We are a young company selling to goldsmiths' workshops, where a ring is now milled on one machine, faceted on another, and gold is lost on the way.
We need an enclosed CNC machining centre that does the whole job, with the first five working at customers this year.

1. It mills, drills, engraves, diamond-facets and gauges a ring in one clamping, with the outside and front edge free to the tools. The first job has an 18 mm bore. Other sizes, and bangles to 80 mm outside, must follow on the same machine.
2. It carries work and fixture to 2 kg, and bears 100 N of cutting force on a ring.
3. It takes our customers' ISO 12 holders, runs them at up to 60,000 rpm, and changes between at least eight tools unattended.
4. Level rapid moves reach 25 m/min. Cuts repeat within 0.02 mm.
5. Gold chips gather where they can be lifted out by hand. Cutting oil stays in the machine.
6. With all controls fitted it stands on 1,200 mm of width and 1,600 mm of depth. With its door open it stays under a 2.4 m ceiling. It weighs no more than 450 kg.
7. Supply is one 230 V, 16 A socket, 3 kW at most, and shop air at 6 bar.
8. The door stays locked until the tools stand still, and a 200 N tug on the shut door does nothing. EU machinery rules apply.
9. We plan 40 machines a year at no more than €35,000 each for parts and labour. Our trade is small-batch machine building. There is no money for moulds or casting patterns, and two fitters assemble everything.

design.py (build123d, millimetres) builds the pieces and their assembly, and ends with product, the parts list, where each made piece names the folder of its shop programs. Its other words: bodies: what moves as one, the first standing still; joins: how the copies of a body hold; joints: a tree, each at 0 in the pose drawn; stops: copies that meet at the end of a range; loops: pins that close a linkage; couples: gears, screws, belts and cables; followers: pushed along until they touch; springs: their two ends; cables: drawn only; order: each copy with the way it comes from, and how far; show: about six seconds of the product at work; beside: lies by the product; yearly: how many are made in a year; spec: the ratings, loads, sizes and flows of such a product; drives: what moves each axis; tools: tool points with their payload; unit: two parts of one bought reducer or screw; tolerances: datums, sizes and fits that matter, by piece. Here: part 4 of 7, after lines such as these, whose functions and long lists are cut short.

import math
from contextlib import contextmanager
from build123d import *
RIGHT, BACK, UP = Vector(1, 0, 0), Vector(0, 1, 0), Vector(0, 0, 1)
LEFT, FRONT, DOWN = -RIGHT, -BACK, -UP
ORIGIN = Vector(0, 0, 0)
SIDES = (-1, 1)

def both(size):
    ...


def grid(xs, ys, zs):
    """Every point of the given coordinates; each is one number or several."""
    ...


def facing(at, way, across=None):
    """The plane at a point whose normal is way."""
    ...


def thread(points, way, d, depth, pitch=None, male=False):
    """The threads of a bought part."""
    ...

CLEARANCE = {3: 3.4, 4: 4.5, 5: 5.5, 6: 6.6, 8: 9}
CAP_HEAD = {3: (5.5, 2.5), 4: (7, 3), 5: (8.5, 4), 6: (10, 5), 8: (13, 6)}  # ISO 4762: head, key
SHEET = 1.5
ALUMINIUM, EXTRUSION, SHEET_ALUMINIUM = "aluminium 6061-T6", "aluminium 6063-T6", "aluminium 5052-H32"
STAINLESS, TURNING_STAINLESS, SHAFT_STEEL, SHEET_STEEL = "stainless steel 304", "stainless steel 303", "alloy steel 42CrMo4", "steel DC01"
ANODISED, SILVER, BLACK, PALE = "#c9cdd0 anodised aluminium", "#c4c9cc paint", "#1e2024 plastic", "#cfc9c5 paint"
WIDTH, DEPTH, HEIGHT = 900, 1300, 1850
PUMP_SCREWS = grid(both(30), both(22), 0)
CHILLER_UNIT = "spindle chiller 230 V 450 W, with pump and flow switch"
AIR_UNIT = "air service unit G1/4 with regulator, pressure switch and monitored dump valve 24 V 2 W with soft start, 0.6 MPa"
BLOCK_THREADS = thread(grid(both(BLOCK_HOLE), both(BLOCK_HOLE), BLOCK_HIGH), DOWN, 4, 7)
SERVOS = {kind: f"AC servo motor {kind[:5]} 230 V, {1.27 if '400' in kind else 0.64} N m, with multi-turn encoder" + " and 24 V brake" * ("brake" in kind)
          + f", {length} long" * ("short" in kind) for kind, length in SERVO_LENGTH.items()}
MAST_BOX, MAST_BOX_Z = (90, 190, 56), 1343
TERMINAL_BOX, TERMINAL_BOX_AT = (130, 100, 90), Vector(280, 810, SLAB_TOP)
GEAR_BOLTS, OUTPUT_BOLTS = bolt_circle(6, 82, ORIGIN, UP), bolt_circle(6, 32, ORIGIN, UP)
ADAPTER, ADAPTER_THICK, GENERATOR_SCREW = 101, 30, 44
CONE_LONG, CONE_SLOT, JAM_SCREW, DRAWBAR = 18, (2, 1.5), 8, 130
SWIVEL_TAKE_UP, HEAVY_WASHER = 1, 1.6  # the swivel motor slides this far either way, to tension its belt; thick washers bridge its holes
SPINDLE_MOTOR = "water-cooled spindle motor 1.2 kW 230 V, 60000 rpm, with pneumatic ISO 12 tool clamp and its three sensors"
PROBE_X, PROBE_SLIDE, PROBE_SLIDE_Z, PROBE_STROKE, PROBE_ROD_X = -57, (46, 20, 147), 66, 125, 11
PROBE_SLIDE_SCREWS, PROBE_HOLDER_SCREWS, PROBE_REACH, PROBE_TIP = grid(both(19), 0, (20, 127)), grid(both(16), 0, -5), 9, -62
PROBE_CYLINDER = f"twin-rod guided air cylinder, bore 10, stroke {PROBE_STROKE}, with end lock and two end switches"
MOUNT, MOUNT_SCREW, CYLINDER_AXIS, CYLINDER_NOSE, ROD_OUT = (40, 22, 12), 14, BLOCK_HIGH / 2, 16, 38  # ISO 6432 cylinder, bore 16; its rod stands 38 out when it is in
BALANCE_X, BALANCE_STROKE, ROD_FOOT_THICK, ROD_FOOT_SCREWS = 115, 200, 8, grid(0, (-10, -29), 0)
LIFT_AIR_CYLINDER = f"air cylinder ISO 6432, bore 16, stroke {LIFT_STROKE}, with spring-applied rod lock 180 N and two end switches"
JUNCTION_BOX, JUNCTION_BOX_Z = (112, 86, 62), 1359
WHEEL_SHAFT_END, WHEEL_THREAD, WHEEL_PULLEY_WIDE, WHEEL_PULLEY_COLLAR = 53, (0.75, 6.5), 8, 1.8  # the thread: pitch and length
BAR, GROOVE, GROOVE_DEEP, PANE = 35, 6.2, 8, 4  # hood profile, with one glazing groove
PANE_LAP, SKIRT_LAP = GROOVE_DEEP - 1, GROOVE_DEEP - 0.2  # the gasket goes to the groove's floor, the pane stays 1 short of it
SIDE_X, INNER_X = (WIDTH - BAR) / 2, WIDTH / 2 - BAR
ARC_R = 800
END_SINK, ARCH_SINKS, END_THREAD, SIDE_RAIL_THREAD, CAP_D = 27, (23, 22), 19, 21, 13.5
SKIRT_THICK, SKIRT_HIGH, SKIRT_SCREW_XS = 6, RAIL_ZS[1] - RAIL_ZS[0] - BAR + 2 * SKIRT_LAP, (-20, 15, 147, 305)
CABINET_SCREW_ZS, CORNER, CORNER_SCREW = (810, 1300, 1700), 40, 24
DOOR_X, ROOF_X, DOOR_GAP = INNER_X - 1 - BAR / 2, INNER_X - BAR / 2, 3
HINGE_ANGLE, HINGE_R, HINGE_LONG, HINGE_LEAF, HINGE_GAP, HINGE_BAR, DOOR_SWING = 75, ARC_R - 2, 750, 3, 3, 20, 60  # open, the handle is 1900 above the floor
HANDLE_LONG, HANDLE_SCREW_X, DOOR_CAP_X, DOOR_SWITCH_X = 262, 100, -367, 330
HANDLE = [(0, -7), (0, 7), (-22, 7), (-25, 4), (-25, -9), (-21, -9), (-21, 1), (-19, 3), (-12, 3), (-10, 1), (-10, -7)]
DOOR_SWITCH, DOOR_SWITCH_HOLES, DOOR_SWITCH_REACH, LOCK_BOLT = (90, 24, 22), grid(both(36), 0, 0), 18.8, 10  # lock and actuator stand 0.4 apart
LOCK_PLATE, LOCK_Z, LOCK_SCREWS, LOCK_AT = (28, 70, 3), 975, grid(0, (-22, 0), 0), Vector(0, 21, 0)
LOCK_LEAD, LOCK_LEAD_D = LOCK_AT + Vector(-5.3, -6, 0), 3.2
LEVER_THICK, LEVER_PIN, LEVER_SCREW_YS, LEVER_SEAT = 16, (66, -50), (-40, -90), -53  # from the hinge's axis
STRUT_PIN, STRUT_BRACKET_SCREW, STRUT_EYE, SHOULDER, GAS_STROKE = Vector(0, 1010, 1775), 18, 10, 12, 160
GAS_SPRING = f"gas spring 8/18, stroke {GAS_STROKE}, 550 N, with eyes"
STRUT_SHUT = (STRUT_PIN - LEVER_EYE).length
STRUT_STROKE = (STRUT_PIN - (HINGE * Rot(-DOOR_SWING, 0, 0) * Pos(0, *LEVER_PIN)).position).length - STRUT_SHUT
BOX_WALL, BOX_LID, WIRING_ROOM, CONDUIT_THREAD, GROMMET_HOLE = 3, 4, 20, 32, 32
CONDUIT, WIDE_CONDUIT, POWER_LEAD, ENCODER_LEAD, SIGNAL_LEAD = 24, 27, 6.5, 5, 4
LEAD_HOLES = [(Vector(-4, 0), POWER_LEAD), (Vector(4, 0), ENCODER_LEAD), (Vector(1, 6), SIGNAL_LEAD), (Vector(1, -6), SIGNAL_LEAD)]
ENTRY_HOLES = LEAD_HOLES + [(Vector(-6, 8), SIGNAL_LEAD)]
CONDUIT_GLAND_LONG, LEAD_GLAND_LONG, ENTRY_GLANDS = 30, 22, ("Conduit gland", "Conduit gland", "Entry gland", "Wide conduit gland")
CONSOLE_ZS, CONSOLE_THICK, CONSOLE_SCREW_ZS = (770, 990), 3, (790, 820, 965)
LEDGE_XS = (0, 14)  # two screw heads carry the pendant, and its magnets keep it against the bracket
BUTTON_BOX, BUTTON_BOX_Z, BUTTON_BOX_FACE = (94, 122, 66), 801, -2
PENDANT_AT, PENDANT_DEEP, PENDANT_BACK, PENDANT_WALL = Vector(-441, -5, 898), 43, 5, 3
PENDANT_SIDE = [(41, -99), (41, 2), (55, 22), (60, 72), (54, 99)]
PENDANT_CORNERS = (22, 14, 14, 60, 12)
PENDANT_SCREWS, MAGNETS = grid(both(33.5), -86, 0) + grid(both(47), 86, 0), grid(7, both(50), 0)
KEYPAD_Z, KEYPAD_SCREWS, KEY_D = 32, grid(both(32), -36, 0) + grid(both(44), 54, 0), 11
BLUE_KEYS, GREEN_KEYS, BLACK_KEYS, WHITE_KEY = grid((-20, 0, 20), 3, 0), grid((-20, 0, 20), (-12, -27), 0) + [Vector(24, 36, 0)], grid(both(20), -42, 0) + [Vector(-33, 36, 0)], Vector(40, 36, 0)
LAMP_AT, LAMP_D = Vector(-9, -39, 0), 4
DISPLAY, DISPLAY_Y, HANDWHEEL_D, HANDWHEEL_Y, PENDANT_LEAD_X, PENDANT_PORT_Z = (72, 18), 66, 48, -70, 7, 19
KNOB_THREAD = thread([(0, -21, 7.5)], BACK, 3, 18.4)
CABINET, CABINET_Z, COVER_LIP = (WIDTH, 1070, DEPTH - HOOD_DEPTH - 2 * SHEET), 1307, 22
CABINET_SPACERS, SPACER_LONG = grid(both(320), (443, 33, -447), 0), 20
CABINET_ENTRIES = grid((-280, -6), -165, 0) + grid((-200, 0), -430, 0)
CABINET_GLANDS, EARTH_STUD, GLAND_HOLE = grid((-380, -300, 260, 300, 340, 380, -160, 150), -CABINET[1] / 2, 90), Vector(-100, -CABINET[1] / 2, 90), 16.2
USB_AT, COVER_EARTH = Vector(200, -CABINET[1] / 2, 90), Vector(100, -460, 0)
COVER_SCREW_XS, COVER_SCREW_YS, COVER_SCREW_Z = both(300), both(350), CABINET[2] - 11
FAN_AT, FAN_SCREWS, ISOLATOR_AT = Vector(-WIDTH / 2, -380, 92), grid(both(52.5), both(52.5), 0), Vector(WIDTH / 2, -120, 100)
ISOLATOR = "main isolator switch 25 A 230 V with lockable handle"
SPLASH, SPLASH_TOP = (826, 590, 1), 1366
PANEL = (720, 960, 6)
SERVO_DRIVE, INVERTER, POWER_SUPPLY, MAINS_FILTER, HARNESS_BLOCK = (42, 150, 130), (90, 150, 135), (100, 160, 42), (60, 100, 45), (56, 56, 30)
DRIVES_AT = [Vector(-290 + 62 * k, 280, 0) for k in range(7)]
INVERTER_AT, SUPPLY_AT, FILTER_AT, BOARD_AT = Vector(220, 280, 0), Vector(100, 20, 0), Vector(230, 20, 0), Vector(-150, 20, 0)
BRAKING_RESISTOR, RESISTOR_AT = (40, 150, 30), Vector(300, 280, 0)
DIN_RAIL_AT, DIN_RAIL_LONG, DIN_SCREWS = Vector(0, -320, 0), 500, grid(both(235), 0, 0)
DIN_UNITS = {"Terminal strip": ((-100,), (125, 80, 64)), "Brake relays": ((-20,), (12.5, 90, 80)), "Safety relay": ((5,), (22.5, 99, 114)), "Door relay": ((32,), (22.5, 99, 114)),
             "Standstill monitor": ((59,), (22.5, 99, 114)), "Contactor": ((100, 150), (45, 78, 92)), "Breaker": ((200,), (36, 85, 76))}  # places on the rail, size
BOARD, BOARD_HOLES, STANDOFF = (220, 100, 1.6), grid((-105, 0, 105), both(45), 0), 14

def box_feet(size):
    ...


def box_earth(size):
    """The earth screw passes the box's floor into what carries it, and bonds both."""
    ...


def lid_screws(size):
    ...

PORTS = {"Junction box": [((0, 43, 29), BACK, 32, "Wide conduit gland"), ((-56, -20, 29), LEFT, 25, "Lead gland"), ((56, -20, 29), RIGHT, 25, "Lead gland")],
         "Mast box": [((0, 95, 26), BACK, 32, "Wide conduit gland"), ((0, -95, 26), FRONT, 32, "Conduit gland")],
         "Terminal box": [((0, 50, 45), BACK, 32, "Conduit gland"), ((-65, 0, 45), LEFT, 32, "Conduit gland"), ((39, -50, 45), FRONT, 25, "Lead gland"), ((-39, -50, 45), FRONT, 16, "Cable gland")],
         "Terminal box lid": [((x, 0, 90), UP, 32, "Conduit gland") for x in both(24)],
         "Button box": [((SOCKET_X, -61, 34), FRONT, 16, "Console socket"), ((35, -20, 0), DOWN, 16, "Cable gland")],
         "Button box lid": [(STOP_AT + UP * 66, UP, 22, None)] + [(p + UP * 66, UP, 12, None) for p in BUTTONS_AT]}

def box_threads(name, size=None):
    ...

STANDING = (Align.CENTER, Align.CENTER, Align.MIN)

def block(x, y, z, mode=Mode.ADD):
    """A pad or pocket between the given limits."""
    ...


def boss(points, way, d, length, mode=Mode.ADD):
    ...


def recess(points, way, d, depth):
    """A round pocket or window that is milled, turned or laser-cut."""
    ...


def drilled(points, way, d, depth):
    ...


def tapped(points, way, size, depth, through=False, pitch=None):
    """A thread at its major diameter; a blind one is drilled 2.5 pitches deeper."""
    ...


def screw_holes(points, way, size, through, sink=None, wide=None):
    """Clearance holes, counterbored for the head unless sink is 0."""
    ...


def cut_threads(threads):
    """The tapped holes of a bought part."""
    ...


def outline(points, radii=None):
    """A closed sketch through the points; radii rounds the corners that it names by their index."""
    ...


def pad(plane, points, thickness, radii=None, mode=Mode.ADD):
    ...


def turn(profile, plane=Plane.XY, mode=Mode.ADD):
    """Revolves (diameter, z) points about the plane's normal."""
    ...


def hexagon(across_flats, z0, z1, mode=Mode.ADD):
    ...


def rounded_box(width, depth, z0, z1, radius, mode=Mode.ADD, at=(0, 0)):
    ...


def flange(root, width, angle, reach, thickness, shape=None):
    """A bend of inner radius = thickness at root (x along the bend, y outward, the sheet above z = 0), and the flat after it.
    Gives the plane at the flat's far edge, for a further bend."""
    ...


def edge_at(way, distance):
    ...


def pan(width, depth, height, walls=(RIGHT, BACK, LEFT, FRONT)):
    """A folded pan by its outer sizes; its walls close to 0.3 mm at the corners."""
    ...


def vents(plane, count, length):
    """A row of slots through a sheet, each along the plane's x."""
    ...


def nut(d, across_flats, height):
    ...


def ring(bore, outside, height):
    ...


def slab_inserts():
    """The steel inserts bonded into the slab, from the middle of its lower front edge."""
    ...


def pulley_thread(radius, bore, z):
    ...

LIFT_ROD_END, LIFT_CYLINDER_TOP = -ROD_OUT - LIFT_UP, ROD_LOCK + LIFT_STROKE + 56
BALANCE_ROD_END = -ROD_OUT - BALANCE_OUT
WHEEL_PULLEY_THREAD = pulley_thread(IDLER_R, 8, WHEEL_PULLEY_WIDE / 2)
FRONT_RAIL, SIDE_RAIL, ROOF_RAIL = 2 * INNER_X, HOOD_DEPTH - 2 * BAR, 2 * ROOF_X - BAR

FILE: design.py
def make_front_skirt():
    with BuildPart() as part:
        block(both(INNER_X - 0.2), both(SKIRT_HIGH / 2), both(SKIRT_THICK / 2))
        tapped(grid(SKIRT_SCREW_XS, -5, SKIRT_THICK / 2), DOWN, 4, SKIRT_THICK, through=True)
    return part.part


def make_side_skirt():
    with BuildPart() as part:
        block(both(SIDE_RAIL / 2 + SKIRT_LAP), both(SKIRT_HIGH / 2), both(SKIRT_THICK / 2))
    return part.part


def make_cover_cap():
    with BuildPart() as part:
        ribs = [p for z in (-6, -4, -2) for p in ((CAP_D - 0.5, z), (CAP_D + 0.5, z + 1.4), (CAP_D - 0.5, z + 1.6))]
        turn([(0, -6), *ribs, (CAP_D - 0.5, 0), (15, 0), (14, 1), (0, 1.5)])
    return part.part


def make_corner_bracket():
    with BuildPart() as part:
        pad(Plane.XZ.offset(-14), [(0, 0), (CORNER, 0), (CORNER, -4), (4, -CORNER), (0, -CORNER)], 28)
        block((4, CORNER), both(11), (-CORNER, -4), Mode.SUBTRACT)
        recess([RIGHT * CORNER_SCREW], DOWN, CLEARANCE[6], 4)
        recess([DOWN * CORNER_SCREW], RIGHT, CLEARANCE[6], 4)
    return part.part


def handle_section():
    return outline(HANDLE, dict.fromkeys((4, 5), 1.5))


def make_handle():
    with BuildPart() as part:
        extrude(Plane.YZ * handle_section(), amount=HANDLE_LONG / 2, dir=RIGHT, both=True)
        tapped(grid(both(HANDLE_SCREW_X), 0, 0), FRONT, 4, 12, through=True)
    return part.part


def make_door_pad():
    with BuildPart() as part:
        turn([(0, -DOOR_GAP), (8.4, -DOOR_GAP), (10, 0), (0, 0)])
    return part.part


def door_sensor(bolt):
    """The lock's sprung bolt enters the hole in the actuator."""
    wide, high, deep = DOOR_SWITCH
    face = Vector(0, DOOR_SWITCH_REACH, deep / 2)
    with BuildPart() as part:
        rounded_box(wide, high, 0, deep, 2, at=(0, DOOR_SWITCH_REACH - high / 2))
        recess(DOOR_SWITCH_HOLES, UP, CLEARANCE[4], deep)
        recess([face], FRONT, LOCK_BOLT + 1, 10)
        if bolt:
            boss([face], FRONT, LOCK_BOLT, 10)
    return part.part


def make_door_switch():
    return door_sensor(True)


def make_door_magnet():
    return door_sensor(False)


def make_lock_plate():
    with BuildPart() as part:
        rounded_box(*LOCK_PLATE[:2], 0, LOCK_PLATE[2], 3)
        recess(LOCK_SCREWS, UP, CLEARANCE[4], LOCK_PLATE[2])
        drilled([LOCK_AT], UP, 8.2, LOCK_PLATE[2])
        drilled([LOCK_LEAD], UP, LOCK_LEAD_D, LOCK_PLATE[2])
    return part.part


def make_key_release():
    with BuildPart() as part:
        turn([(0, -11), (8, -11), (8, 0), (21, 0), (21, 10), (18, 13), (12, 13), (12, 11), (0, 11)])
        block(both(0.8), both(4), (5, 11), Mode.SUBTRACT)
    return part.part


def make_door_lever():
    """From the hinge's axis."""
    y, z = LEVER_PIN
    with BuildPart() as part:
        with BuildSketch(Plane.YZ):
            add(outline([(-102, LEVER_SEAT), (-26, LEVER_SEAT), (y - 6, z - 11), (y + 11, z - 11), (y + 11, z + 9), (12, z + 9), (-10, -27), (-102, -27)], {1: 12, 3: 9, 4: 9, 5: 12}))
            with Locations((0, -HINGE_R)):
                Circle(ARC_R - BAR, mode=Mode.INTERSECT)
        extrude(amount=LEVER_THICK / 2, both=True)
        screw_holes(grid(0, LEVER_SCREW_YS, LEVER_SEAT), UP, 6, 20, 0)
        tapped([Vector(-LEVER_THICK / 2, y, z)], RIGHT, 6, LEVER_THICK, through=True)
    return part.part


def make_strut_bracket():
    """On its pin's axis."""
    top = HEIGHT - BAR - STRUT_PIN.Z
    with BuildPart() as part:
        pad(Plane.YZ.offset(-LEVER_THICK / 2), [(-25, top), (-25, top - 10), (-9, top - 10), (-9, -9), (9, -9), (9, top - 10), (25, top - 10), (25, top)], LEVER_THICK, {2: 4.5, 3: 8, 4: 8, 5: 4.5})
        screw_holes(grid(0, both(STRUT_BRACKET_SCREW), top - 10), UP, 5, 10, 0)
        tapped([LEFT * (LEVER_THICK / 2)], RIGHT, 6, LEVER_THICK, through=True)
    return part.part


def make_shoulder_screw():
    with BuildPart() as part:
        turn([(0, -11), (6, -11), (6, 0), (7.98, 0), (7.98, SHOULDER), (13, SHOULDER), (13, SHOULDER + 5.5), (0, SHOULDER + 5.5)])
        hexagon(4, SHOULDER + 2, SHOULDER + 6, Mode.SUBTRACT)
    return part.part


def strut_eye():
    boss([LEFT * (STRUT_EYE / 2)], RIGHT, 16, STRUT_EYE)
    recess([LEFT * (STRUT_EYE / 2)], RIGHT, 8.04, STRUT_EYE)


def make_gas_spring_barrel():
    end = 62 + GAS_STROKE
    with BuildPart() as part:
        turn([(0, 5), (8, 5), (8, 30), (18, 32), (18, end + 12), (8.06, end + 12), (8.06, end), (15.06, end), (15.06, 48), (0, 48)])
        strut_eye()
    return part.part


def make_gas_spring_rod():
    piston = STRUT_SHUT + STRUT_STROKE - 62 - GAS_STROKE
    with BuildPart() as part:
        turn([(0, 5), (8, 5), (8, piston), (15, piston), (15, piston + 12), (0, piston + 12)])
        strut_eye()
    return part.part


# ---------------------------------------------------------------- boxes and glands
def button_box_screws():
    return grid(BUTTON_BOX[0] / 2 - BOX_WALL, [z - BUTTON_BOX_Z for z in CONSOLE_SCREW_ZS[:2]], BUTTON_BOX_FACE + BUTTON_BOX[2] - BAR / 2)


def enclosure(name, size):
    wide, high, deep = size
    with BuildPart() as part:
        rounded_box(wide, high, 0, deep - BOX_LID, 4)
        rounded_box(wide - 2 * BOX_WALL, high - 2 * BOX_WALL, BOX_WALL, deep, 2, Mode.SUBTRACT)
        boss([p + DOWN * BOX_LID for p in lid_screws(size)], DOWN, 9, deep - BOX_LID - 1)
        if name == "Button box":
            recess(button_box_screws(), RIGHT, CLEARANCE[5], BOX_WALL)
        else:
            recess(box_feet(size), UP, CLEARANCE[4], BOX_WALL)
            recess([box_earth(size)], UP, CLEARANCE[6], BOX_WALL)
        cut_threads(box_threads(name, size))
    return part.part

def enclosure_lid(name, size):
    wide, high, deep = size
    with BuildPart() as part:
        rounded_box(wide, high, deep - BOX_LID, deep, 4)
        chamfer(part.edges().group_by(Axis.Z)[-1], 1)
        recess(lid_screws(size), DOWN, CLEARANCE[3], BOX_LID)
        if name in PORTS:
            cut_threads(box_threads(name))
    return part.part


def terminals(size, high=None):
    """The terminal strip in a box."""
    with BuildPart() as part:
        x, y = size[0] / 2 - WIRING_ROOM, size[1] / 2 - WIRING_ROOM
        block(both(x), both(y), (BOX_WALL, high or size[2] - WIRING_ROOM))
        for side in SIDES:
            block(both(8), (side * (y - 12), side * y), (0, size[2]), Mode.SUBTRACT)
        for k in range(round(-y / 6) + 1, round(y / 6)):
            block(both(x), (6 * k - 0.5, 6 * k + 0.5), ((high or size[2] - WIRING_ROOM) - 3, size[2]), Mode.SUBTRACT)
    return part.part


def gland(d, across_flats, height, holes):
    """holes: (place, diameter) of what passes it."""
    with BuildPart() as part:
        turn([(0, -9), (d, -9), (d, 0), (across_flats - 3, 0), (across_flats - 3, height - 4), (d - 2, height), (0, height)])
        hexagon(across_flats, 0, 6)
        hexagon(across_flats, 9, height - 8)
        for at, lead in holes:
            recess([at + DOWN * 9], UP, lead + 0.2, height + 9)
    return part.part


def make_conduit_gland():
    return gland(CONDUIT_THREAD, 37, CONDUIT_GLAND_LONG, [(ORIGIN, CONDUIT)])


def make_wide_conduit_gland():
    return gland(CONDUIT_THREAD, 37, CONDUIT_GLAND_LONG, [(ORIGIN, WIDE_CONDUIT)])


def make_entry_gland():
    return gland(CONDUIT_THREAD, 37, CONDUIT_GLAND_LONG, ENTRY_HOLES)


def make_lead_gland():
    return gland(25, 29, LEAD_GLAND_LONG, LEAD_HOLES)


def make_cable_gland():
    return gland(16, 20, 20, [(ORIGIN, 10.8)])


def make_gland_nut():
    return nut(CONDUIT_THREAD, 36, 5)


def make_panel_nut():
    return nut(16, 19, 4)


def make_grommet():
    with BuildPart() as part:
        turn([(26, -2), (GROMMET_HOLE - 1, -2), (GROMMET_HOLE + 1.4, 0), (GROMMET_HOLE, 0), (GROMMET_HOLE, SHEET), (40, SHEET), (38, SHEET + 2.5), (26, SHEET + 2.5)])
    return part.part


# ---------------------------------------------------------------- console
def console_holes():
    return grid([z - sum(CONSOLE_ZS) / 2 for z in CONSOLE_SCREW_ZS], 1 - BAR / 2, 0)


def ledge_screws():
    below = PENDANT_AT.Z + PENDANT_SIDE[0][1] - CAP_HEAD[3][0] / 2
    return grid(below - sum(CONSOLE_ZS) / 2, 2 * CONSOLE_THICK, [PENDANT_AT.X + x + WIDTH / 2 + CONSOLE_THICK for x in LEDGE_XS])


def make_console_bracket():
    length = CONSOLE_ZS[1] - CONSOLE_ZS[0]
    with BuildPart() as part:
        block(both(length / 2), (1 - BAR, 0), (0, CONSOLE_THICK))
        flange(edge_at(BACK, 0), length, 90, 28, CONSOLE_THICK)
        recess(console_holes(), UP, CLEARANCE[5], CONSOLE_THICK)
        tapped(ledge_screws(), FRONT, 3, CONSOLE_THICK, through=True)
    return part.part


def make_stop_collar():
    with BuildPart() as part:
        turn([(0, -38), (20, -38), (20, -10), (22, -10), (22, 0), (48, 0), (48, 1.5), (26, 1.5), (26, 10), (0, 10)])
    return part.part


def mushroom(d, z):
    with BuildPart() as part:
        turn([(0, z), (0.6 * d, z), (0.6 * d, z + 3), (d, z + 4), (d, z + 12), (0.8 * d, z + 15), (0, z + 16)])
    return part.part


def make_stop_button():
    return mushroom(32, 10)


def make_panel_button():
    with BuildPart() as part:
        turn([(0, -20), (10, -20), (10, -8), (12, -8), (12, 0), (14, 0), (14, 3), (9, 3), (9, 5), (0, 5)])
    return part.part


def make_console_socket():
    with BuildPart() as part:
        rounded_box(28, 28, 0, 70, 4)
        rounded_box(32, 32, 12, 30, 4)
        boss([ORIGIN], DOWN, 16, 9)
        recess([DOWN * 9], UP, 11, 79)
    return part.part


def make_socket_gland():
    with BuildPart() as part:
        turn([(11, 70), (22, 70), (22, 76), (26, 77), (26, 88), (17, 95), (11, 95)])
    return part.part


def pendant_outline(inset):
    with BuildSketch() as sketch:
        add(outline(PENDANT_SIDE + [(-x, y) for x, y in reversed(PENDANT_SIDE)], dict(enumerate(PENDANT_CORNERS + PENDANT_CORNERS[::-1]))))
        if inset:
            offset(amount=-inset)
    return sketch.sketch


def make_pendant_shell():
    inside, top = PENDANT_DEEP - PENDANT_WALL, PENDANT_SIDE[-1][1]
    with BuildPart() as part:
        extrude(Plane.XY.offset(PENDANT_BACK) * pendant_outline(0), amount=PENDANT_DEEP - PENDANT_BACK, dir=UP)
        chamfer(part.edges().group_by(Axis.Z)[-1], 2.5)
        with BuildSketch() as room:
            add(pendant_outline(PENDANT_WALL))
            with Locations(*PENDANT_SCREWS):
                Circle(4.5, mode=Mode.SUBTRACT)
            offset(amount=-1)  # blends the screw bosses into the wall
            offset(amount=1)
        extrude(amount=inside, mode=Mode.SUBTRACT)
        boss([p + UP * (KEYPAD_Z + 1.6) for p in KEYPAD_SCREWS], UP, 7, inside - KEYPAD_Z - 1.6)
        recess([p + UP * PENDANT_BACK for p in PENDANT_SCREWS], UP, 2.3, 12)
        recess([p + UP * KEYPAD_Z for p in KEYPAD_SCREWS], UP, 2.3, 9)
        recess([p + UP * inside for p in BLUE_KEYS + GREEN_KEYS + BLACK_KEYS + [WHITE_KEY, Vector(0, HANDWHEEL_Y, 0)]], UP, KEY_D + 0.8, PENDANT_WALL)
        recess([LAMP_AT + UP * inside], UP, LAMP_D + 0.8, PENDANT_WALL)
        rounded_box(DISPLAY[0] + 0.8, DISPLAY[1] + 0.8, inside, PENDANT_DEEP, 1, Mode.SUBTRACT, (0, DISPLAY_Y))
        recess([(0, top, PENDANT_PORT_Z)], FRONT, GLAND_HOLE, PENDANT_WALL)
        recess([(PENDANT_LEAD_X, -top, PENDANT_PORT_Z)], BACK, GLAND_HOLE, PENDANT_WALL)
    return part.part


def make_pendant_back():
    with BuildPart() as part:
        extrude(pendant_outline(0), amount=PENDANT_BACK, dir=UP)
        recess(PENDANT_SCREWS, UP, CLEARANCE[3], PENDANT_BACK)
        recess(MAGNETS, UP, 20.2, 3)
    return part.part


def make_magnet():
    with BuildPart() as part:
        boss([ORIGIN], UP, 20, 3)
    return part.part


def make_keypad():
    with BuildPart() as part:
        pad(Plane.XY, [(26, -80), (36.5, -60), (36.5, 6), (50, 26), (50, 77), (-50, 77), (-50, 26), (-36.5, 6), (-36.5, -60), (-26, -80)], 1.6)
        recess(KEYPAD_SCREWS, UP, 3.2, 1.6)
        boss([(0, HANDWHEEL_Y, 0)], DOWN, 18, 10)
        boss([(0, HANDWHEEL_Y, 0)], UP, 6, 22)
    return part.part


def make_display():
    with BuildPart() as part:
        rounded_box(*DISPLAY, 0, 8.5, 1)
    return part.part


def make_pendant_key():
    with BuildPart() as part:
        turn([(0, 0), (KEY_D, 0), (KEY_D, 11), (KEY_D - 2, 12), (0, 12)])
    return part.part


def make_pendant_lamp():
    with BuildPart() as part:
        turn([(0, 0), (LAMP_D, 0), (LAMP_D, 10), (LAMP_D - 2, 11), (0, 11)])
    return part.part


def make_handwheel():
    with BuildPart() as part:
        turn([(6, 0), (HANDWHEEL_D, 0), (HANDWHEEL_D, 4), (HANDWHEEL_D - 8, 6), (HANDWHEEL_D - 10, 16), (0, 16), (0, 10), (6, 10)])
        boss([(0, -12, 16)], UP, 8, 8)
        cut_threads(KNOB_THREAD)
    return part.part


def make_pendant_stop_base():
    with BuildPart() as part:
        turn([(0, -18), (14, -18), (14, -9), (16, -9), (16, 0), (26, 0), (26, 6), (0, 6)])
    return part.part


def make_pendant_stop_button():
    return mushroom(30, 6)


# ---------------------------------------------------------------- cabinet; x is to the right as seen from behind, y is up
def cabinet_screws():
    return grid(both(SIDE_X), [z - CABINET_Z for z in CABINET_SCREW_ZS], SHEET)


def cover_screws(wide, high, z):
    return [(grid(-way.X * wide / 2, COVER_SCREW_YS, z), way) for way in (RIGHT, LEFT)] + [(grid(COVER_SCREW_XS, -way.Y * high / 2, z), way) for way in (BACK, FRONT)]


def fan_screws():
    return [FAN_AT + Vector(0, p.X, p.Y) for p in FAN_SCREWS]


def make_cabinet():
    """Its base is the rear wall of the work room."""
    wide, high, _ = CABINET
    with BuildPart() as part:
        pan(*CABINET)
        recess(cabinet_screws(), DOWN, CLEARANCE[6], SHEET)
        recess(CABINET_SPACERS, UP, CLEARANCE[6], SHEET)
        recess(CABINET_ENTRIES, UP, CONDUIT_THREAD + 0.3, SHEET)
        recess(CABINET_GLANDS + [USB_AT], BACK, GLAND_HOLE, SHEET)
        recess([ISOLATOR_AT], LEFT, 22.5, SHEET)
        recess([EARTH_STUD], BACK, CLEARANCE[6], SHEET)
        recess(fan_screws(), RIGHT, CLEARANCE[4], SHEET)
        for points, way in cover_screws(wide, high, COVER_SCREW_Z):
            recess(points, way, 3.3, SHEET)
        for x, y in ((-wide / 2, FAN_AT.Y), (wide / 2 - SHEET, -FAN_AT.Y)):  # air in low down, and out high up
            vents(facing((x, y, FAN_AT.Z), RIGHT), 9, 90)
    return part.part


COVER = (CABINET[0] + 2 * SHEET, CABINET[1] + 2 * SHEET, COVER_LIP)
COVER_OUT = CABINET[2] + 2 * SHEET


def make_cabinet_cover():
    with BuildPart() as part:
        pan(*COVER)
        recess([COVER_EARTH], UP, CLEARANCE[6], SHEET)
        for points, way in cover_screws(*COVER[:2], COVER_OUT - COVER_SCREW_Z):
            recess(points, way, CLEARANCE[4], SHEET)
    return part.part


def make_isolator():
    with BuildPart() as part:
        rounded_box(48, 60, 0, 55, 3)
        boss([ORIGIN], DOWN, 22, 12)
    return part.part


def make_isolator_handle():
    with BuildPart() as part:
        boss([ORIGIN], UP, 56, 13)
        block(both(6), both(26), (13, 28))
        recess([ORIGIN], UP, 22, 12)
    return part.part


def make_usb_socket():
    with BuildPart() as part:
        turn([(0, -14), (12, -14), (12, -9), (16, -9), (16, 0), (20, 0), (20, 3), (0, 3)])
        rounded_box(9, 3.4, -4, 3, 1.5, Mode.SUBTRACT)
    return part.part


def make_toothed_washer():
    """Its teeth, which bite through the paint, are left out"""
    return ring(6.4, 11, 0.7)


def make_earth_lug():
    with BuildPart() as part:
        boss([ORIGIN], UP, 11, 1)
        block((0, 12), both(2.5), (0, 1))
        boss([(8, 0, 3)], RIGHT, 6, 6)
        recess([ORIGIN], UP, 6.5, 1)
    return part.part


def make_splash_panel():
    wide, high, thick = SPLASH
    rise = BACK * (CABINET_Z + high / 2 - SPLASH_TOP)
    with BuildPart() as part:
        rounded_box(wide, high, 0, thick, 3)
        recess([p + rise for p in CABINET_SPACERS if p.Y < 100], UP, CLEARANCE[6], thick)
        recess([p + rise for p in CABINET_ENTRIES], UP, 44, thick)
    return part.part


def make_spacer():
    return nut(6, 13, SPACER_LONG)


def ears(size):
    return grid(0, both(size[1] / 2 + 7), 0)


def panel_units():
    return ([("Servo drive", SERVO_DRIVE, at) for at in DRIVES_AT] + [("Harness connector", HARNESS_BLOCK, at) for at in CABINET_ENTRIES]
            + [("Spindle inverter", INVERTER, INVERTER_AT), ("Braking resistor", BRAKING_RESISTOR, RESISTOR_AT), ("Power supply", POWER_SUPPLY, SUPPLY_AT), ("Mains filter", MAINS_FILTER, FILTER_AT)])


def make_mounting_panel():
    wide, high, thick = PANEL
    with BuildPart() as part:
        rounded_box(wide, high, -thick, 0, 5)
        recess(CABINET_SPACERS, DOWN, CLEARANCE[6], thick)
        recess(CABINET_ENTRIES, DOWN, 50, thick)
        drilled([BOARD_AT + p for p in BOARD_HOLES], DOWN, 4.2, thick)
        tapped([at + p for _, size, at in panel_units() for p in ears(size)] + [DIN_RAIL_AT + p for p in DIN_SCREWS], DOWN, 4, thick, through=True)
    return part.part


def panel_unit(size):
    """A case with two fixing ears and plugs on its face."""
    wide, high, deep = size
    with BuildPart() as part:
        block(both(wide / 2), both(high / 2), (0, deep - 10))
        block(both(wide / 2), both(high / 2 + 14), (0, 2))
        recess(ears(size), UP, CLEARANCE[4], 2)
        for y in (-0.3 * high, 0, 0.3 * high):
            block(both(wide / 2 - 10), (y - 0.1 * high, y + 0.1 * high), (deep - 10, deep))
    return part.part


def make_servo_drive():
    return panel_unit(SERVO_DRIVE)


def make_spindle_inverter():
    return panel_unit(INVERTER)


def make_braking_resistor():
    return panel_unit(BRAKING_RESISTOR)


def make_power_supply():
    return panel_unit(POWER_SUPPLY)


def make_mains_filter():
    return panel_unit(MAINS_FILTER)


def make_harness_connector():
    return panel_unit(HARNESS_BLOCK)


def make_mains_plug():
    with BuildPart() as part:
        turn([(0, 0), (37, 0), (37, 30), (16, 50), (14, 62), (0, 62)])
        boss(grid(both(9.5), 0, 0), DOWN, 4.8, 19)
    return part.part


def make_din_rail():
    half = [(13.5, 0), (13.5, 6.5), (17.5, 6.5), (17.5, 7.5), (12.5, 7.5), (12.5, 1)]
    with BuildPart() as part:
        pad(Plane.YZ.offset(-DIN_RAIL_LONG / 2), half + [(-y, z) for y, z in reversed(half)], DIN_RAIL_LONG)
        recess(DIN_SCREWS, UP, CLEARANCE[4], 1)
    return part.part


def din_unit(name):
    """A device that clips over the rail's lips."""
    wide, high, deep = DIN_UNITS[name][1]
    with BuildPart() as part:
        block(both(wide / 2), both(high / 2), (4.5, deep - 18))
        block(both(wide / 2), both(22), (deep - 18, deep))
        block(both(wide / 2), both(17.5), (6.5, 7.5), Mode.SUBTRACT)
        block(both(wide / 2), both(16.8), (4.5, 7.5), Mode.SUBTRACT)
    return part.part


def make_breaker():
    return din_unit("Breaker")


def make_contactor():
    return din_unit("Contactor")


def make_brake_relays():
    return din_unit("Brake relays")


def make_safety_relay():
    return din_unit("Safety relay")


def make_door_relay():
    return din_unit("Door relay")


def make_standstill_monitor():
    return din_unit("Standstill monitor")


def make_terminal_strip():
    return din_unit("Terminal strip")


def make_fan():
    with BuildPart() as part:
        rounded_box(120, 120, 0, 38, 6)
        recess([ORIGIN], UP, 114, 38)
        boss([UP * 4], UP, 44, 34)
        with Locations(UP * 34), PolarLocations(39, 4):
            Box(40, 6, 4, align=STANDING)
        with Locations(UP * 17), PolarLocations(37, 7):
            Box(34, 26, 2, rotation=(35, 0, 0))
        cut_threads(thread(FAN_SCREWS, UP, 4, 12))
    return part.part


def make_standoff():
    return ring(3, 4.2, STANDOFF)


def make_control_board():
    with BuildPart() as part:
        rounded_box(*BOARD[:2], 0, BOARD[2], 2)
        recess(BOARD_HOLES, UP, 3.2, BOARD[2])
    return part.part


# ---------------------------------------------------------------- the pieces: what is made, and what is bought
def made(folder, material, finish, **words):
    return {"folder": folder, "material": material, "finish": finish, **words}


def bought(name, grams=None, finish=None, **words):
    return {"bought": name, **({"grams": grams, "finish": finish} if grams else {}), **words}


PIECES = {
    "Bearing 6001 inner ring": bought("BEARING 6001"),
    "Bearing 6001 outer ring": bought("BEARING 6001"),
    "Bearing 6004 inner ring": bought("BEARING 6004"),
    "Bearing 6004 outer ring": bought("BEARING 6004"),
    "Bearing 6805 inner ring": bought("BEARING 6805"),
    "Bearing 6805 outer ring": bought("BEARING 6805"),
    "Bearing 688 inner ring": bought("BEARING 688"),
    "Bearing 688 outer ring": bought("BEARING 688"),
    "Bearing 7001 pair inner ring": bought("matched pair of angular-contact bearings 7001 DB", 12, "steel"),
    "Bearing 7001 pair outer ring": bought("matched pair of angular-contact bearings 7001 DB", 30, "steel"),
    "Bearing 7005 inner ring": bought("sealed angular-contact bearing 7005", 26, "steel"),
    "Bearing 7005 outer ring": bought("sealed angular-contact bearing 7005", 52, "steel"),
    "Bearing 708 inner ring": bought("sealed angular-contact spindle bearing 708, P4", 4, "steel"),
    "Bearing 708 outer ring": bought("sealed angular-contact spindle bearing 708, P4", 7, "steel"),
    "Washer M4": bought("ISO7089 M4"),
    "Washer M5": bought("ISO7089 M5"),
    "Heavy washer M4": bought(f"heavy washer DIN 7349 M4, 4.3 x 12 x {HEAVY_WASHER}", 1, "stainless steel"),
    "Sealing washer": bought("sealing washer M8, 8.4 x 16 x 1.5, stainless with a bonded oil-proof face", 2, "stainless steel"),
    "Large washer": bought("large washer M6, 6.4 x 20 x 1.5", 3, "stainless steel"),
    "Washer M8": bought("ISO7089 M8"),
    "Thin nut M6": bought("ISO4035 M6"),
    "Lock nut M4": bought("ISO10511 M4"),
    "Lock nut M5": bought("ISO7040 M5"),
    "Lock nut M6": bought("ISO7040 M6"),
    "Left leg": made("left_leg", EXTRUSION, ANODISED),
    "Right leg": made("right_leg", EXTRUSION, ANODISED),
    "Left beam": made("left_beam", EXTRUSION, ANODISED),
    "Right beam": made("right_beam", EXTRUSION, ANODISED),
    "Shelf rail": made("shelf_rail", EXTRUSION, ANODISED),
    "Cross rail": made("cross_rail", EXTRUSION, ANODISED),
    "Slot nut": bought("T-slot nut M8 for slot 10", 22, "zinc steel", threads=thread([(0, 0, -0.5)], DOWN, 8, 10.5)),
    "Connector plate": bought("connector plate for slot 10, steel, 19 x 25 x 3", 10, "zinc steel"),
    "Foot plate": made("foot_plate", ALUMINIUM, ANODISED),
    "Foot pad": bought("levelling foot 105, stem M16", 160, BLACK),
    "Foot stem": bought("levelling foot 105, stem M16", 170, "zinc steel", threads=thread([(0, 0, 38)], UP, 16, 72, male=True)),
    "Foot nut": bought("ISO4035 M16"),
    "Gusset": made("gusset", ALUMINIUM, ANODISED),
    "Tray": made("tray", STAINLESS, "stainless steel"),
    "Tray side": made("tray_side", STAINLESS, "stainless steel"),
    "Drain cock": bought("bulkhead drain cock M16 with seal", 35, "stainless steel", threads=thread([ORIGIN], DOWN, 16, 9, 1.5, True)),
    "Deck": made("deck", STAINLESS, "stainless steel"),
    "Hopper": made("hopper", STAINLESS, "stainless steel"),
    "Outlet": made("outlet", STAINLESS, "stainless steel"),
    "Chip basket": bought("chip basket 100, stainless mesh with felt filter", 90, "#c9b48c plastic"),
    "Tank": made("tank", STAINLESS, "#e4e8ea paint"),
    "Tank side": made("tank_side", STAINLESS, "#e4e8ea paint"),
    "Tank lid": made("tank_lid", STAINLESS, "#e4e8ea paint"),
    "Filler neck": bought("filler neck 50 with cap", 40, "#c9b47a plastic"),
    "Filler cap": bought("filler neck 50 with cap", 25, BLACK),
    "Coolant pump": bought("metering pump for oil mist, 24 V 3 W, 0.05 l/h, with suction pipe and strainer", 600, BLACK, threads=thread(PUMP_SCREWS, UP, 4, 9)),
    "Chiller case": bought(CHILLER_UNIT, 13000, "#a9aeae paint"),
    "Chiller condenser": bought(CHILLER_UNIT, 2000, BLACK),
    "Chiller port": bought(CHILLER_UNIT, 20, BLACK),
    "Air regulator": bought(AIR_UNIT, 320, "#b5b9bb paint"),
    "Air bowl": bought(AIR_UNIT, 60, "#cfd3d6 plastic"),
    "Air knob": bought(AIR_UNIT, 15, "#e2c321 plastic"),
    "Dump valve": bought(AIR_UNIT, 280, "#b5b9bb paint"),
    "Pedal base": bought("foot switch 24 V, one pedal", 450, BLACK),
    "Pedal treadle": bought("foot switch 24 V, one pedal", 120, "#3b3f45 plastic"),
    "Pedal cover": bought("foot switch 24 V, one pedal", 110, "#c8232f plastic"),
    "Granite slab": bought("lapped granite plate 780 x 550 x 85 with bonded inserts", 100000, "#7d7875 paint", material="granite", threads=slab_inserts()),
    "Post": made("post", EXTRUSION, ANODISED),
    "Post plate": made("post_plate", ALUMINIUM, ANODISED),
    "Isolation pad": made("isolation_pad", "rubber NBR", "black rubber"),
    "X rail": bought("profile guide rail size 15 x 700", 875, "steel"),
    "Y rail": bought("profile guide rail size 15 x 460", 575, "steel"),
    "Z rail": bought("profile guide rail size 15 x 340", 425, "steel"),
    "Lift rail": bought("profile guide rail size 15 x 250", 310, "steel"),
    "Guide block": bought("sealed recirculating ball guide block size 15", 150, "steel", threads=BLOCK_THREADS),
    "Servo 400 W case": bought(SERVOS["400 W"], 800, "#cfd0cf paint"),
    "Servo 400 W encoder": bought(SERVOS["400 W"], 130, BLACK),
    "Servo 400 W rotor": bought(SERVOS["400 W"], 270, "steel"),
    "Servo 400 W brake case": bought(SERVOS["400 W brake"], 1150, "#cfd0cf paint"),
    "Servo 400 W brake encoder": bought(SERVOS["400 W brake"], 130, BLACK),
    "Servo 400 W brake rotor": bought(SERVOS["400 W brake"], 320, "steel"),
    "Servo 200 W case": bought(SERVOS["200 W"], 540, "#cfd0cf paint"),
    "Servo 200 W encoder": bought(SERVOS["200 W"], 110, BLACK),
    "Servo 200 W rotor": bought(SERVOS["200 W"], 170, "steel"),
    "Servo 200 W short case": bought(SERVOS["200 W short"], 520, "#cfd0cf paint"),
    "Servo 200 W short encoder": bought(SERVOS["200 W short"], 110, BLACK),
    "Servo 200 W short rotor": bought(SERVOS["200 W short"], 170, "steel"),
    "Servo 200 W brake case": bought(SERVOS["200 W brake"], 960, "#cfd0cf paint"),
    "Servo 200 W brake encoder": bought(SERVOS["200 W brake"], 110, BLACK),
    "Servo 200 W brake rotor": bought(SERVOS["200 W brake"], 230, "steel"),
    "X ball screw": bought("ball screw 16 x 10 class 7 with preloaded nut, travel 410", 830, "steel", threads=thread([(0, 0, 1)], DOWN, 12, 13, 1, True)),
    "Y ball screw": bought("ball screw 16 x 10 class 7 with preloaded nut, travel 230", 550, "steel", threads=thread([(0, 0, 1)], DOWN, 12, 13, 1, True)),
    "Z ball screw": bought("ball screw 16 x 5 class 7 with preloaded nut, travel 150", 430, "steel", threads=thread([(0, 0, 1)], DOWN, 12, 13, 1, True)),
    "X ball nut": bought("ball screw 16 x 10 class 7 with preloaded nut, travel 410", 210, "steel"),
    "Y ball nut": bought("ball screw 16 x 10 class 7 with preloaded nut, travel 230", 210, "steel"),
    "Z ball nut": bought("ball screw 16 x 5 class 7 with preloaded nut, travel 150", 210, "steel"),
    "Nut housing": made("nut_housing", ALUMINIUM, ANODISED),
    "Z nut housing": made("z_nut_housing", ALUMINIUM, ANODISED),
    "End support": made("end_support", ALUMINIUM, ANODISED),
    "Z end support": made("z_end_support", ALUMINIUM, ANODISED),
    "Motor bracket": made("motor_bracket", ALUMINIUM, ANODISED),
    "Z motor bracket": made("z_motor_bracket", ALUMINIUM, ANODISED),
    "Bearing cap": made("bearing_cap", TURNING_STAINLESS, "stainless steel"),
    "Screw locknut": bought("self-locking precision locknut M12 x 1", 18, "blackened steel", threads=thread([ORIGIN], UP, 12, 11, 1)),
    "Shaft locknut": bought("thin self-locking precision locknut M25 x 1.5", 25, "blackened steel", threads=thread([ORIGIN], UP, 25, 5.5, 1.5)),
    "Bumper": made("bumper", "rubber NBR", "black rubber"),
    "Coupling": bought("backlash-free disc clamp coupling 32 x 34, bores 14 and 10", 60, "aluminium"),
    "Home switch": bought("inductive proximity switch 24 V, 12 x 12 x 26, side face, 2.5 mm on all metals", 20, BLACK),
    "Switch spacer": bought("spacer sleeve 3.2 x 7 x 15", 3, "brass"),
    "X base": made("x_base", ALUMINIUM, ANODISED),
    "Rib": made("rib", ALUMINIUM, ANODISED),
    "Column": made("column", ALUMINIUM, ANODISED),
    "Left rail bar": made("left_rail_bar", ALUMINIUM, ANODISED),
    "Right rail bar": made("right_rail_bar", ALUMINIUM, ANODISED),
    "X cover": made("x_cover", STAINLESS, "stainless steel"),
    "Z cover": made("z_cover", SHEET_STEEL, "#23262b paint"),
    "Head valves": bought("three solenoid valves 5/2 on a manifold with throttles, 24 V 1 W each", 180, "aluminium", threads=thread(grid(both(10), 0, 0), UP, 4, 9)),
    "Z slide": made("z_slide", ALUMINIUM, ANODISED),
    "Y plate": made("y_plate", ALUMINIUM, ANODISED),
    "Mast": made("mast", ALUMINIUM, ANODISED),
    "Mast foot": made("mast_foot", ALUMINIUM, ANODISED),
    "Valve block": bought("valve block with two solenoid valves 3/2, 24 V 2 W", 380, "#dcdcda plastic"),
    "Magazine cover": made("magazine_cover", STAINLESS, "stainless steel"),
    "Left cheek": made("left_cheek", ALUMINIUM, ANODISED),
    "Right cheek": made("right_cheek", ALUMINIUM, ANODISED),
    "Cheek tie": made("cheek_tie", ALUMINIUM, ANODISED),
    "Gear case": bought("strain wave reducer size 20, 50:1, with crossed-roller output bearing and seal", 640, "steel"),
    "Gear output": bought("strain wave reducer size 20, 50:1, with crossed-roller output bearing and seal", 260, "steel", threads=thread(OUTPUT_BOLTS, UP, 5, 13)),
    "Wave generator": bought("strain wave reducer size 20, 50:1, with crossed-roller output bearing and seal", 80, "steel", threads=thread([(0, -11, GENERATOR_SCREW)], BACK, 4, 6)),
    "Motor adapter": made("motor_adapter", ALUMINIUM, ANODISED),
    "A cover": made("a_cover", SHEET_ALUMINIUM, ANODISED),
    "Cover stay": bought(f"hexagon spacer M4 x {ADAPTER}, both ends tapped", 9, "aluminium", threads=thread([ORIGIN], UP, 4, ADAPTER)),
    "Drive trunnion": made("drive_trunnion", ALUMINIUM, ANODISED),
    "Tail trunnion": made("tail_trunnion", ALUMINIUM, ANODISED),
    "Diamond pin": bought("hardened diamond locating pin 5 x 14, straight shank", 2, "steel"),
    "Trunnion pin": made("trunnion_pin", SHAFT_STEEL, "steel"),
    "Cradle": made("cradle", ALUMINIUM, ANODISED),
    "B motor plate": made("b_motor_plate", ALUMINIUM, ANODISED),
    "B cover": made("b_cover", ALUMINIUM, ANODISED),
    "B shaft": made("b_shaft", SHAFT_STEEL, "steel", threads=thread([(0, 0, 33)], UP, 25, 7, 1.5, True)),
    "Drive pin": bought("ISO2338 3x8"),
    "Key": bought("low parallel key DIN 6885-3 A 8 x 5 x 14", 4, "steel"),
    "Lip seal": bought("rotary shaft seal DIN 3760 60 x 75 x 8, FKM", 15, "black rubber", material="rubber FKM"),
    "Faceplate": made("faceplate", ALUMINIUM, ANODISED),
    "Collet": made("collet", SHAFT_STEEL, "steel"),
    "Collet cone": made("collet_cone", SHAFT_STEEL, "steel"),
    "Drawbar": bought(f"ISO4762 M8x{DRAWBAR}"),
    "Drawbar spring": made("drawbar_spring", "spring steel", "steel"),
    "Ring": bought("brass ring blank, bore 18", 6, "brass", prop=True),
    "Release cylinder": bought("short-stroke air cylinder, bore 40, stroke 5, spring return, with end switch", 220, "aluminium"),
    "Release piston": bought("short-stroke air cylinder, bore 40, stroke 5, spring return, with end switch", 60, "steel"),
    "B pulley": bought("timing pulley HTD 3M, 100 teeth, bore 25 with keyway 8", 200, "aluminium"),
    "B motor pulley": bought("timing pulley HTD 3M, 20 teeth, flanged, bore 11", 9, "aluminium", threads=pulley_thread(9, 11, 15)),
    "B belt": bought("timing belt HTD 345-3M-9", 8, "black rubber", material="rubber CR"),
    "Nozzle block": bought("jointed coolant nozzle set 1/4 in with base", 14, "aluminium"),
    "Table hose": bought("jointed coolant nozzle set 1/4 in with base", 9, "#1f5a4c plastic"),
    "Spindle hose": bought("jointed coolant nozzle set 1/4 in with base", 6, "#1d3f6e plastic"),
    "Nozzle collar": bought("jointed coolant nozzle set 1/4 in with base", 2, "#f08a2a plastic"),
    "Nozzle tip": bought("jointed coolant nozzle set 1/4 in with base", 4, "brass"),
    "Magazine": made("magazine", ALUMINIUM, ANODISED),
    "Tool setter": bought("tool length setter 24 V, M8 stem", 20, "stainless steel", threads=thread([ORIGIN], DOWN, 8, 12, male=True)),
    "Spindle clamp": made("spindle_clamp", ALUMINIUM, ANODISED),
    "Needle valve": bought("needle valve G1/8", 45, "brass"),
    "Spindle": bought(SPINDLE_MOTOR, 3000, "stainless steel"),
    "Spindle cap": bought(SPINDLE_MOTOR, 500, "#1f62b8 paint"),
    "Spindle rotor": bought(SPINDLE_MOTOR, 500, "steel"),
    "Tool holder": bought("tool holder ISO 12 with collet and engraving cutter", 45, "blackened steel"),
    "Cutter": bought("tool holder ISO 12 with collet and engraving cutter", 4, "steel"),
    "Probe plate": made("probe_plate", ALUMINIUM, ANODISED),
    "Probe slide": bought(PROBE_CYLINDER, 310, SILVER, threads=thread(PROBE_SLIDE_SCREWS, FRONT, 4, 10)),
    "Probe rods": bought(PROBE_CYLINDER, 160, "stainless steel", threads=thread([p + FRONT * PROBE_SLIDE[1] for p in PROBE_HOLDER_SCREWS], BACK, 3, 9)),
    "Probe holder": made("probe_holder", ALUMINIUM, ANODISED),
    "Probe": bought("pencil gauge probe 8 mm, 12 mm stroke", 35, "stainless steel"),
    "Probe boot": bought("pencil gauge probe 8 mm, 12 mm stroke", 3, BLACK),
    "Probe amplifier": bought("gauge amplifier 24 V", 60, "#1f58b4 plastic"),
    "Cylinder mount": made("cylinder_mount", ALUMINIUM, ANODISED),
    "Rod lug": made("rod_lug", ALUMINIUM, ANODISED),
    "Lift cylinder": bought(LIFT_AIR_CYLINDER, 200, "stainless steel", threads=thread([ORIGIN], DOWN, CYLINDER_NOSE, 16, 1.5, True)),
    "Lift rod": bought(LIFT_AIR_CYLINDER, 55, "stainless steel", threads=thread([(0, 0, LIFT_ROD_END)], UP, 6, 16, male=True)),
    "Balance cylinder": bought(f"air cylinder ISO 6432, bore 16, stroke {BALANCE_STROKE}", 150, "stainless steel", threads=thread([ORIGIN], DOWN, CYLINDER_NOSE, 16, 1.5, True)),
    "Balance rod": bought(f"air cylinder ISO 6432, bore 16, stroke {BALANCE_STROKE}", 65, "stainless steel", threads=thread([(0, 0, BALANCE_ROD_END)], UP, 6, 16, male=True)),
    "Rod foot": made("rod_foot", ALUMINIUM, ANODISED),
    "Lift plate": made("lift_plate", ALUMINIUM, "black anodised aluminium"),
    "Stop arm": made("stop_arm", ALUMINIUM, "black anodised aluminium"),
    "Lift stop": bought("shock absorber M10 x 1, 3 J, with hardened stop face", 20, "blackened steel", threads=thread([ORIGIN], UP, 10, 42, 1, True)),
    "Stop nut": bought("lock nut M10 x 1, 13 across flats", 3, "blackened steel", threads=thread([ORIGIN], UP, 10, 4, 1)),
    "Stop anvil": bought("hardened and ground rest button 12 x 3, shank 6", 4, "steel"),
    "Head plate": made("head_plate", ALUMINIUM, ANODISED),
    "Air manifold": made("air_manifold", "brass C360", "brass"),
    "Air elbow": bought("push-in elbow M5, tube 4", 4, BLACK, threads=thread([ORIGIN], DOWN, 5, 3, male=True)),
    "Swivel shaft": made("swivel_shaft", SHAFT_STEEL, "steel", threads=thread([(0, 0, 21)], UP, 25, 5.5, 1.5, True)),
    "Swivel pulley": bought("timing pulley HTD 3M, 50 teeth, bore 25", 36, "aluminium", threads=pulley_thread(24, 25, 5.5)),
    "Swivel motor pulley": bought("timing pulley HTD 3M, 20 teeth, flanged, bore 11, long hub", 14, "aluminium", threads=pulley_thread(9, 11, 23)),
    "Swivel belt": bought("timing belt HTD 252-3M-9", 6, "black rubber", material="rubber CR"),
    "Drive shaft": made("drive_shaft", SHAFT_STEEL, "steel"),
    "Wheel pulley": bought("timing pulley HTD 3M, 20 teeth, flanged, bore 8", 7, "aluminium", threads=WHEEL_PULLEY_THREAD),
    "Wheel locknut": bought("self-locking precision locknut M8 x 0.75", 5, "blackened steel", threads=thread([ORIGIN], UP, 8, 4.5, WHEEL_THREAD[0])),
    "Fork": made("fork", ALUMINIUM, ANODISED),
    "Wheel housing": made("wheel_housing", ALUMINIUM, ANODISED),
    "Idler": bought("toothed idler HTD 3M, 20 teeth, flanged, on ball bearings, bore 5", 7, "aluminium"),
    "Wheel belt": bought("timing belt HTD 240-3M-6", 4, "black rubber", material="rubber CR"),
    "Wheel shaft": made("wheel_shaft", SHAFT_STEEL, "steel", threads=thread([UP * WHEEL_SHAFT_END], DOWN, 8, WHEEL_THREAD[1], WHEEL_THREAD[0], True)),
    "Diamond wheel": made("diamond_wheel", "aluminium 7075-T6", ANODISED),
    "Diamond tool": bought("diamond faceting tool, shank 4 x 21", 2, "steel"),
    "Wheel nose": made("wheel_nose", TURNING_STAINLESS, "stainless steel"),
    "Base rail": made("base_rail", EXTRUSION, ANODISED),
    "Side base rail": made("side_base_rail", EXTRUSION, ANODISED),
    "Side rail": made("side_rail", EXTRUSION, ANODISED),
    "Skirt rail": made("skirt_rail", EXTRUSION, ANODISED),
    "Sill rail": made("sill_rail", EXTRUSION, ANODISED),
    "Rear top rail": made("rear_top_rail", EXTRUSION, ANODISED),
    "Roof end rail": made("roof_end_rail", EXTRUSION, ANODISED),
    "Left corner post": made("left_corner_post", EXTRUSION, ANODISED),
    "Right corner post": made("right_corner_post", EXTRUSION, ANODISED),
    "Left rear post": made("left_rear_post", EXTRUSION, ANODISED),
    "Right rear post": made("right_rear_post", EXTRUSION, ANODISED),
    "Left arch": made("left_arch", EXTRUSION, ANODISED),
    "Right arch": made("right_arch", EXTRUSION, ANODISED),
    "Left roof rail": made("left_roof_rail", EXTRUSION, ANODISED),
    "Right roof rail": made("right_roof_rail", EXTRUSION, ANODISED),
    "Left door arch": made("left_door_arch", EXTRUSION, ANODISED),
    "Right door arch": made("right_door_arch", EXTRUSION, ANODISED),
    "Door rail": made("door_rail", EXTRUSION, ANODISED),
    "Door hinge bar": made("door_hinge_bar", EXTRUSION, ANODISED),
    "Roof hinge bar": made("roof_hinge_bar", EXTRUSION, ANODISED),
    "Fixed hinge leaf": bought("continuous aluminium hinge 750 x 69", 290, SILVER),
    "Door hinge leaf": bought("continuous aluminium hinge 750 x 69", 230, SILVER),
    "Side pane": made("side_pane", "PC", "clear"),
    "Side gasket": bought("self-adhesive glazing gasket 10 x 2.8, EPDM, side frame", 95, "black rubber", material="rubber EPDM"),
    "Door pane": made("door_pane", "PC", "clear"),
    "Roof pane": made("roof_pane", "PC", "clear"),
    "Door gasket": bought("self-adhesive glazing gasket 10 x 2.8, EPDM, door frame", 95, "black rubber", material="rubber EPDM"),
    "Roof gasket": bought("self-adhesive glazing gasket 10 x 2.8, EPDM, roof frame", 60, "black rubber", material="rubber EPDM"),
    "Front skirt": made("front_skirt", SHEET_ALUMINIUM, "#b3bcc2 anodised aluminium"),
    "Side skirt": made("side_skirt", SHEET_ALUMINIUM, "#b3bcc2 anodised aluminium"),
    "Cover cap": bought("ribbed cover cap for a 13.5 hole, grey", 1, "#ccd1d4 plastic", material="TPE"),
    "Corner bracket": bought("die-cast corner bracket 40 x 40", 35, "#a9a6a3 paint"),
    "Handle": made("handle", EXTRUSION, ANODISED),
    "Door pad": bought("FOOT 10x3"),
    "Door switch": bought("coded guard-locking switch, two channels, 1000 N, bolt locked by spring and drawn by 24 V 3 W", 210, "#d8b71d plastic"),
    "Door magnet": bought("coded magnetic actuator for the guard lock, with its bolt hole", 120, "#d8b71d plastic"),
    "Lock plate": made("lock_plate", SHEET_ALUMINIUM, ANODISED),
    "Key release": bought("key switch 24 V that asks for the door to be freed", 30, "chrome", threads=thread([ORIGIN], DOWN, 8, 11, male=True)),
    "Door lever": made("door_lever", ALUMINIUM, ANODISED),
    "Strut bracket": made("strut_bracket", ALUMINIUM, ANODISED),
    "Shoulder screw": bought("shoulder screw ISO 7379 8 x 12, M6", 12, "blackened steel", threads=thread([ORIGIN], DOWN, 6, 11, male=True)),
    "Gas spring barrel": bought(GAS_SPRING, 190, "#2a2c30 paint"),
    "Gas spring rod": bought(GAS_SPRING, 100, "chrome"),
    "Junction box terminals": bought("junction box 112 x 86 x 62 with keyed plugs for 36 poles, the encoders' screened", 90, "#8d9094 plastic"),
    "Junction box": bought("junction box 112 x 86 x 62 with keyed plugs for 36 poles, the encoders' screened", 260, "#26292e paint", threads=box_threads("Junction box", JUNCTION_BOX)),
    "Junction box lid": bought("lid for enclosure 112 x 86", 90, "#26292e paint"),
    "Mast box terminals": bought("junction box 90 x 190 x 56 with 46 terminals", 160, "#8d9094 plastic"),
    "Mast box": bought("junction box 90 x 190 x 56 with 46 terminals", 420, "#33373d paint", threads=box_threads("Mast box", MAST_BOX)),
    "Mast box lid": bought("lid for enclosure 90 x 190", 170, "#33373d paint"),
    "Terminal box terminals": bought("junction box 130 x 100 x 90 with 60 two-tier terminals", 240, "#8d9094 plastic"),
    "Terminal box": bought("junction box 130 x 100 x 90 with 60 two-tier terminals", 420, "#33373d paint", threads=box_threads("Terminal box", TERMINAL_BOX)),
    "Terminal box lid": bought("lid for enclosure 130 x 100", 120, "#33373d paint", threads=box_threads("Terminal box lid")),
    "Button box terminals": bought("console box 94 x 122 x 66 with 24 terminals", 60, "#8d9094 plastic"),
    "Button box": bought("console box 94 x 122 x 66 with 24 terminals", 300, "#1b2024 paint", threads=box_threads("Button box", BUTTON_BOX)),
    "Button box lid": bought("lid for enclosure 94 x 122", 100, "#1b2024 paint", threads=box_threads("Button box lid")),
    "Conduit gland": bought(f"sealed conduit gland M32 for conduit {CONDUIT}", 30, BLACK, threads=thread([ORIGIN], DOWN, 32, 9, 1.5, True)),
    "Wide conduit gland": bought(f"sealed conduit gland M32 for conduit {WIDE_CONDUIT}", 28, BLACK, threads=thread([ORIGIN], DOWN, 32, 9, 1.5, True)),

    "Entry gland": bought("cable gland M32 with a five-hole seal", 34, BLACK, threads=thread([ORIGIN], DOWN, 32, 9, 1.5, True)),
    "Lead gland": bought("cable gland M25 with a four-hole seal", 18, BLACK, threads=thread([ORIGIN], DOWN, 25, 9, 1.5, True)),
    "Gland nut": bought("lock nut M32 x 1.5", 12, "brass", threads=thread([ORIGIN], UP, 32, 5, 1.5)),
    "Cable gland": bought("cable gland M16", 8, BLACK, threads=thread([ORIGIN], DOWN, 16, 9, 1.5, True)),
    "Panel nut": bought("lock nut M16 x 1.5", 4, "brass", threads=thread([ORIGIN], UP, 16, 4, 1.5)),
    "Grommet": bought("rubber grommet for a 32 hole, bore 26", 6, "black rubber", material="rubber EPDM"),
    "Console bracket": made("console_bracket", SHEET_STEEL, SILVER),
    "Stop collar": bought("emergency stop button 22 mm, two NC contacts", 40, "#e3cb22 plastic", threads=thread([ORIGIN], DOWN, 22, 10, 1, True)),
    "Stop button": bought("emergency stop button 22 mm, two NC contacts", 15, "#cf2230 plastic"),
    "Green button": bought("push button 12 mm, green, 24 V", 8, "#1fa478 plastic", threads=thread([ORIGIN], DOWN, 12, 8, 0.75, True)),
    "Black button": bought("push button 12 mm, black, 24 V", 8, BLACK, threads=thread([ORIGIN], DOWN, 12, 8, 0.75, True)),
    "Console socket": bought("rectangular connector 3A, 12 poles, with hood and gland", 110, "#b4b3ae paint", threads=thread([ORIGIN], DOWN, 16, 9, 1.5, True)),
    "Socket gland": bought("rectangular connector 3A, 12 poles, with hood and gland", 15, BLACK),
    "Pendant shell": made("pendant_shell", "ASA", "#363c48 plastic"),
    "Pendant back": made("pendant_back", "ASA", "#363c48 plastic"),
    "Magnet": bought("MAGNET 20x3"),
    "Keypad": bought("pendant keypad module with display and handwheel encoder, 5 V", 90, "#1e5a38 plastic"),
    "Display": bought("pendant keypad module with display and handwheel encoder, 5 V", 20, "#33501c plastic"),
    "Blue key": bought("pendant keypad module with display and handwheel encoder, 5 V", 1, "#2468d8 plastic"),
    "Green key": bought("pendant keypad module with display and handwheel encoder, 5 V", 1, "#1fa478 plastic"),
    "Black key": bought("pendant keypad module with display and handwheel encoder, 5 V", 1, BLACK),
    "White key": bought("pendant keypad module with display and handwheel encoder, 5 V", 1, "#d8d6d0 plastic"),
    "Pendant lamp": bought("pendant keypad module with display and handwheel encoder, 5 V", 1, "#e0303a plastic"),
    "Handwheel": bought("handwheel knob 48, bore 6, with set screw thread", 35, "#15171a plastic", threads=KNOB_THREAD),
    "Pendant stop base": bought("emergency stop button 16 mm, two NC contacts", 15, BLACK, threads=thread([ORIGIN], DOWN, 16, 9, 1.5, True)),
    "Pendant stop button": bought("emergency stop button 16 mm, two NC contacts", 10, "#cf2230 plastic"),
    "Cabinet": made("cabinet", SHEET_STEEL, PALE),
    "Cabinet cover": made("cabinet_cover", SHEET_STEEL, PALE),
    "Isolator": bought(ISOLATOR, 180, "#8d9094 plastic", threads=thread([ORIGIN], DOWN, 22, 12, 1, True)),
    "Isolator handle": bought(ISOLATOR, 40, "#cf2230 plastic", threads=thread([ORIGIN], UP, 22, 12, 1)),
    "USB socket": bought("USB 2.0 bulkhead socket M16 with lead", 25, BLACK, threads=thread([ORIGIN], DOWN, 16, 9, 1.5, True)),
    "Toothed washer": bought("toothed lock washer DIN 6798 A 6.4", 0.4, "zinc steel"),
    "Earth lug": bought("ring cable lug DIN 46234 6-6", 2, "tin"),
    "Splash panel": made("splash_panel", STAINLESS, "#7f8583 stainless steel"),
    "Spacer": bought("hexagon spacer M6 x 20, both ends tapped", 14, "zinc steel", threads=thread([ORIGIN], UP, 6, SPACER_LONG)),
    "Mounting panel": made("mounting_panel", SHEET_ALUMINIUM, "aluminium"),
    "Servo drive": bought("servo amplifier 230 V, 9 A peak output, with safe torque off and RS-485", 1000, "#2b2d31 plastic"),
    "Spindle inverter": bought("high-frequency inverter 230 V, 1000 Hz, 2.8 kVA, 7 A, with safe torque off and brake chopper", 1700, "#4a4e55 plastic"),
    "Braking resistor": bought("braking resistor 100 ohm 200 W, in an aluminium case", 350, "aluminium"),
    "Power supply": bought("power supply 230 V to 24 V 150 W", 700, "aluminium"),
    "Mains filter": bought("mains filter 230 V 16 A", 550, "zinc steel"),
    "Harness connector": bought("keyed panel connector, 64 poles and earth, 16 A", 110, "#8d9094 plastic"),
    "Mains plug": bought("mains plug CEE 7/7 with earth contact, 16 A 250 V", 45, BLACK),
    "DIN rail": bought("top-hat rail EN 60715 35 x 7.5 x 500", 165, "zinc steel"),
    "Breaker": bought("residual-current breaker with overcurrent trip 16 A 300 mA, DIN rail clip", 230, "#dcdcda plastic"),
    "Contactor": bought("contactor 25 A 230 V with mirror contact, coil 24 V, DIN rail clip", 380, "#8d9094 plastic"),
    "Brake relays": bought("relay module, two channels, 24 V 6 A, DIN rail clip", 70, "#8d9094 plastic"),
    "Safety relay": bought("safety relay, two channels, manual reset, with instant and 3 s delayed contacts, 24 V, DIN rail clip", 220, "#e3cb22 plastic"),
    "Door relay": bought("safety relay for a guard, two channels, 24 V, DIN rail clip", 200, "#e3cb22 plastic"),
    "Standstill monitor": bought("sensorless safe standstill monitor for two motors, to 1000 Hz, 24 V, DIN rail clip", 200, "#e3cb22 plastic"),
    "Terminal strip": bought("terminal strip 72 ways in three tiers, 2.5 mm2, with earth terminals, DIN rail clip", 520, "#8d9094 plastic"),
    "Fan": bought("fan 120 x 38, 24 V 5 W, with filter and thermostat 45 C", 320, BLACK, threads=thread(FAN_SCREWS, UP, 4, 12)),
    "Standoff": bought(f"STANDOFF M3x{STANDOFF}"),
    "Control board": made("control_board", "FR4", "green"),
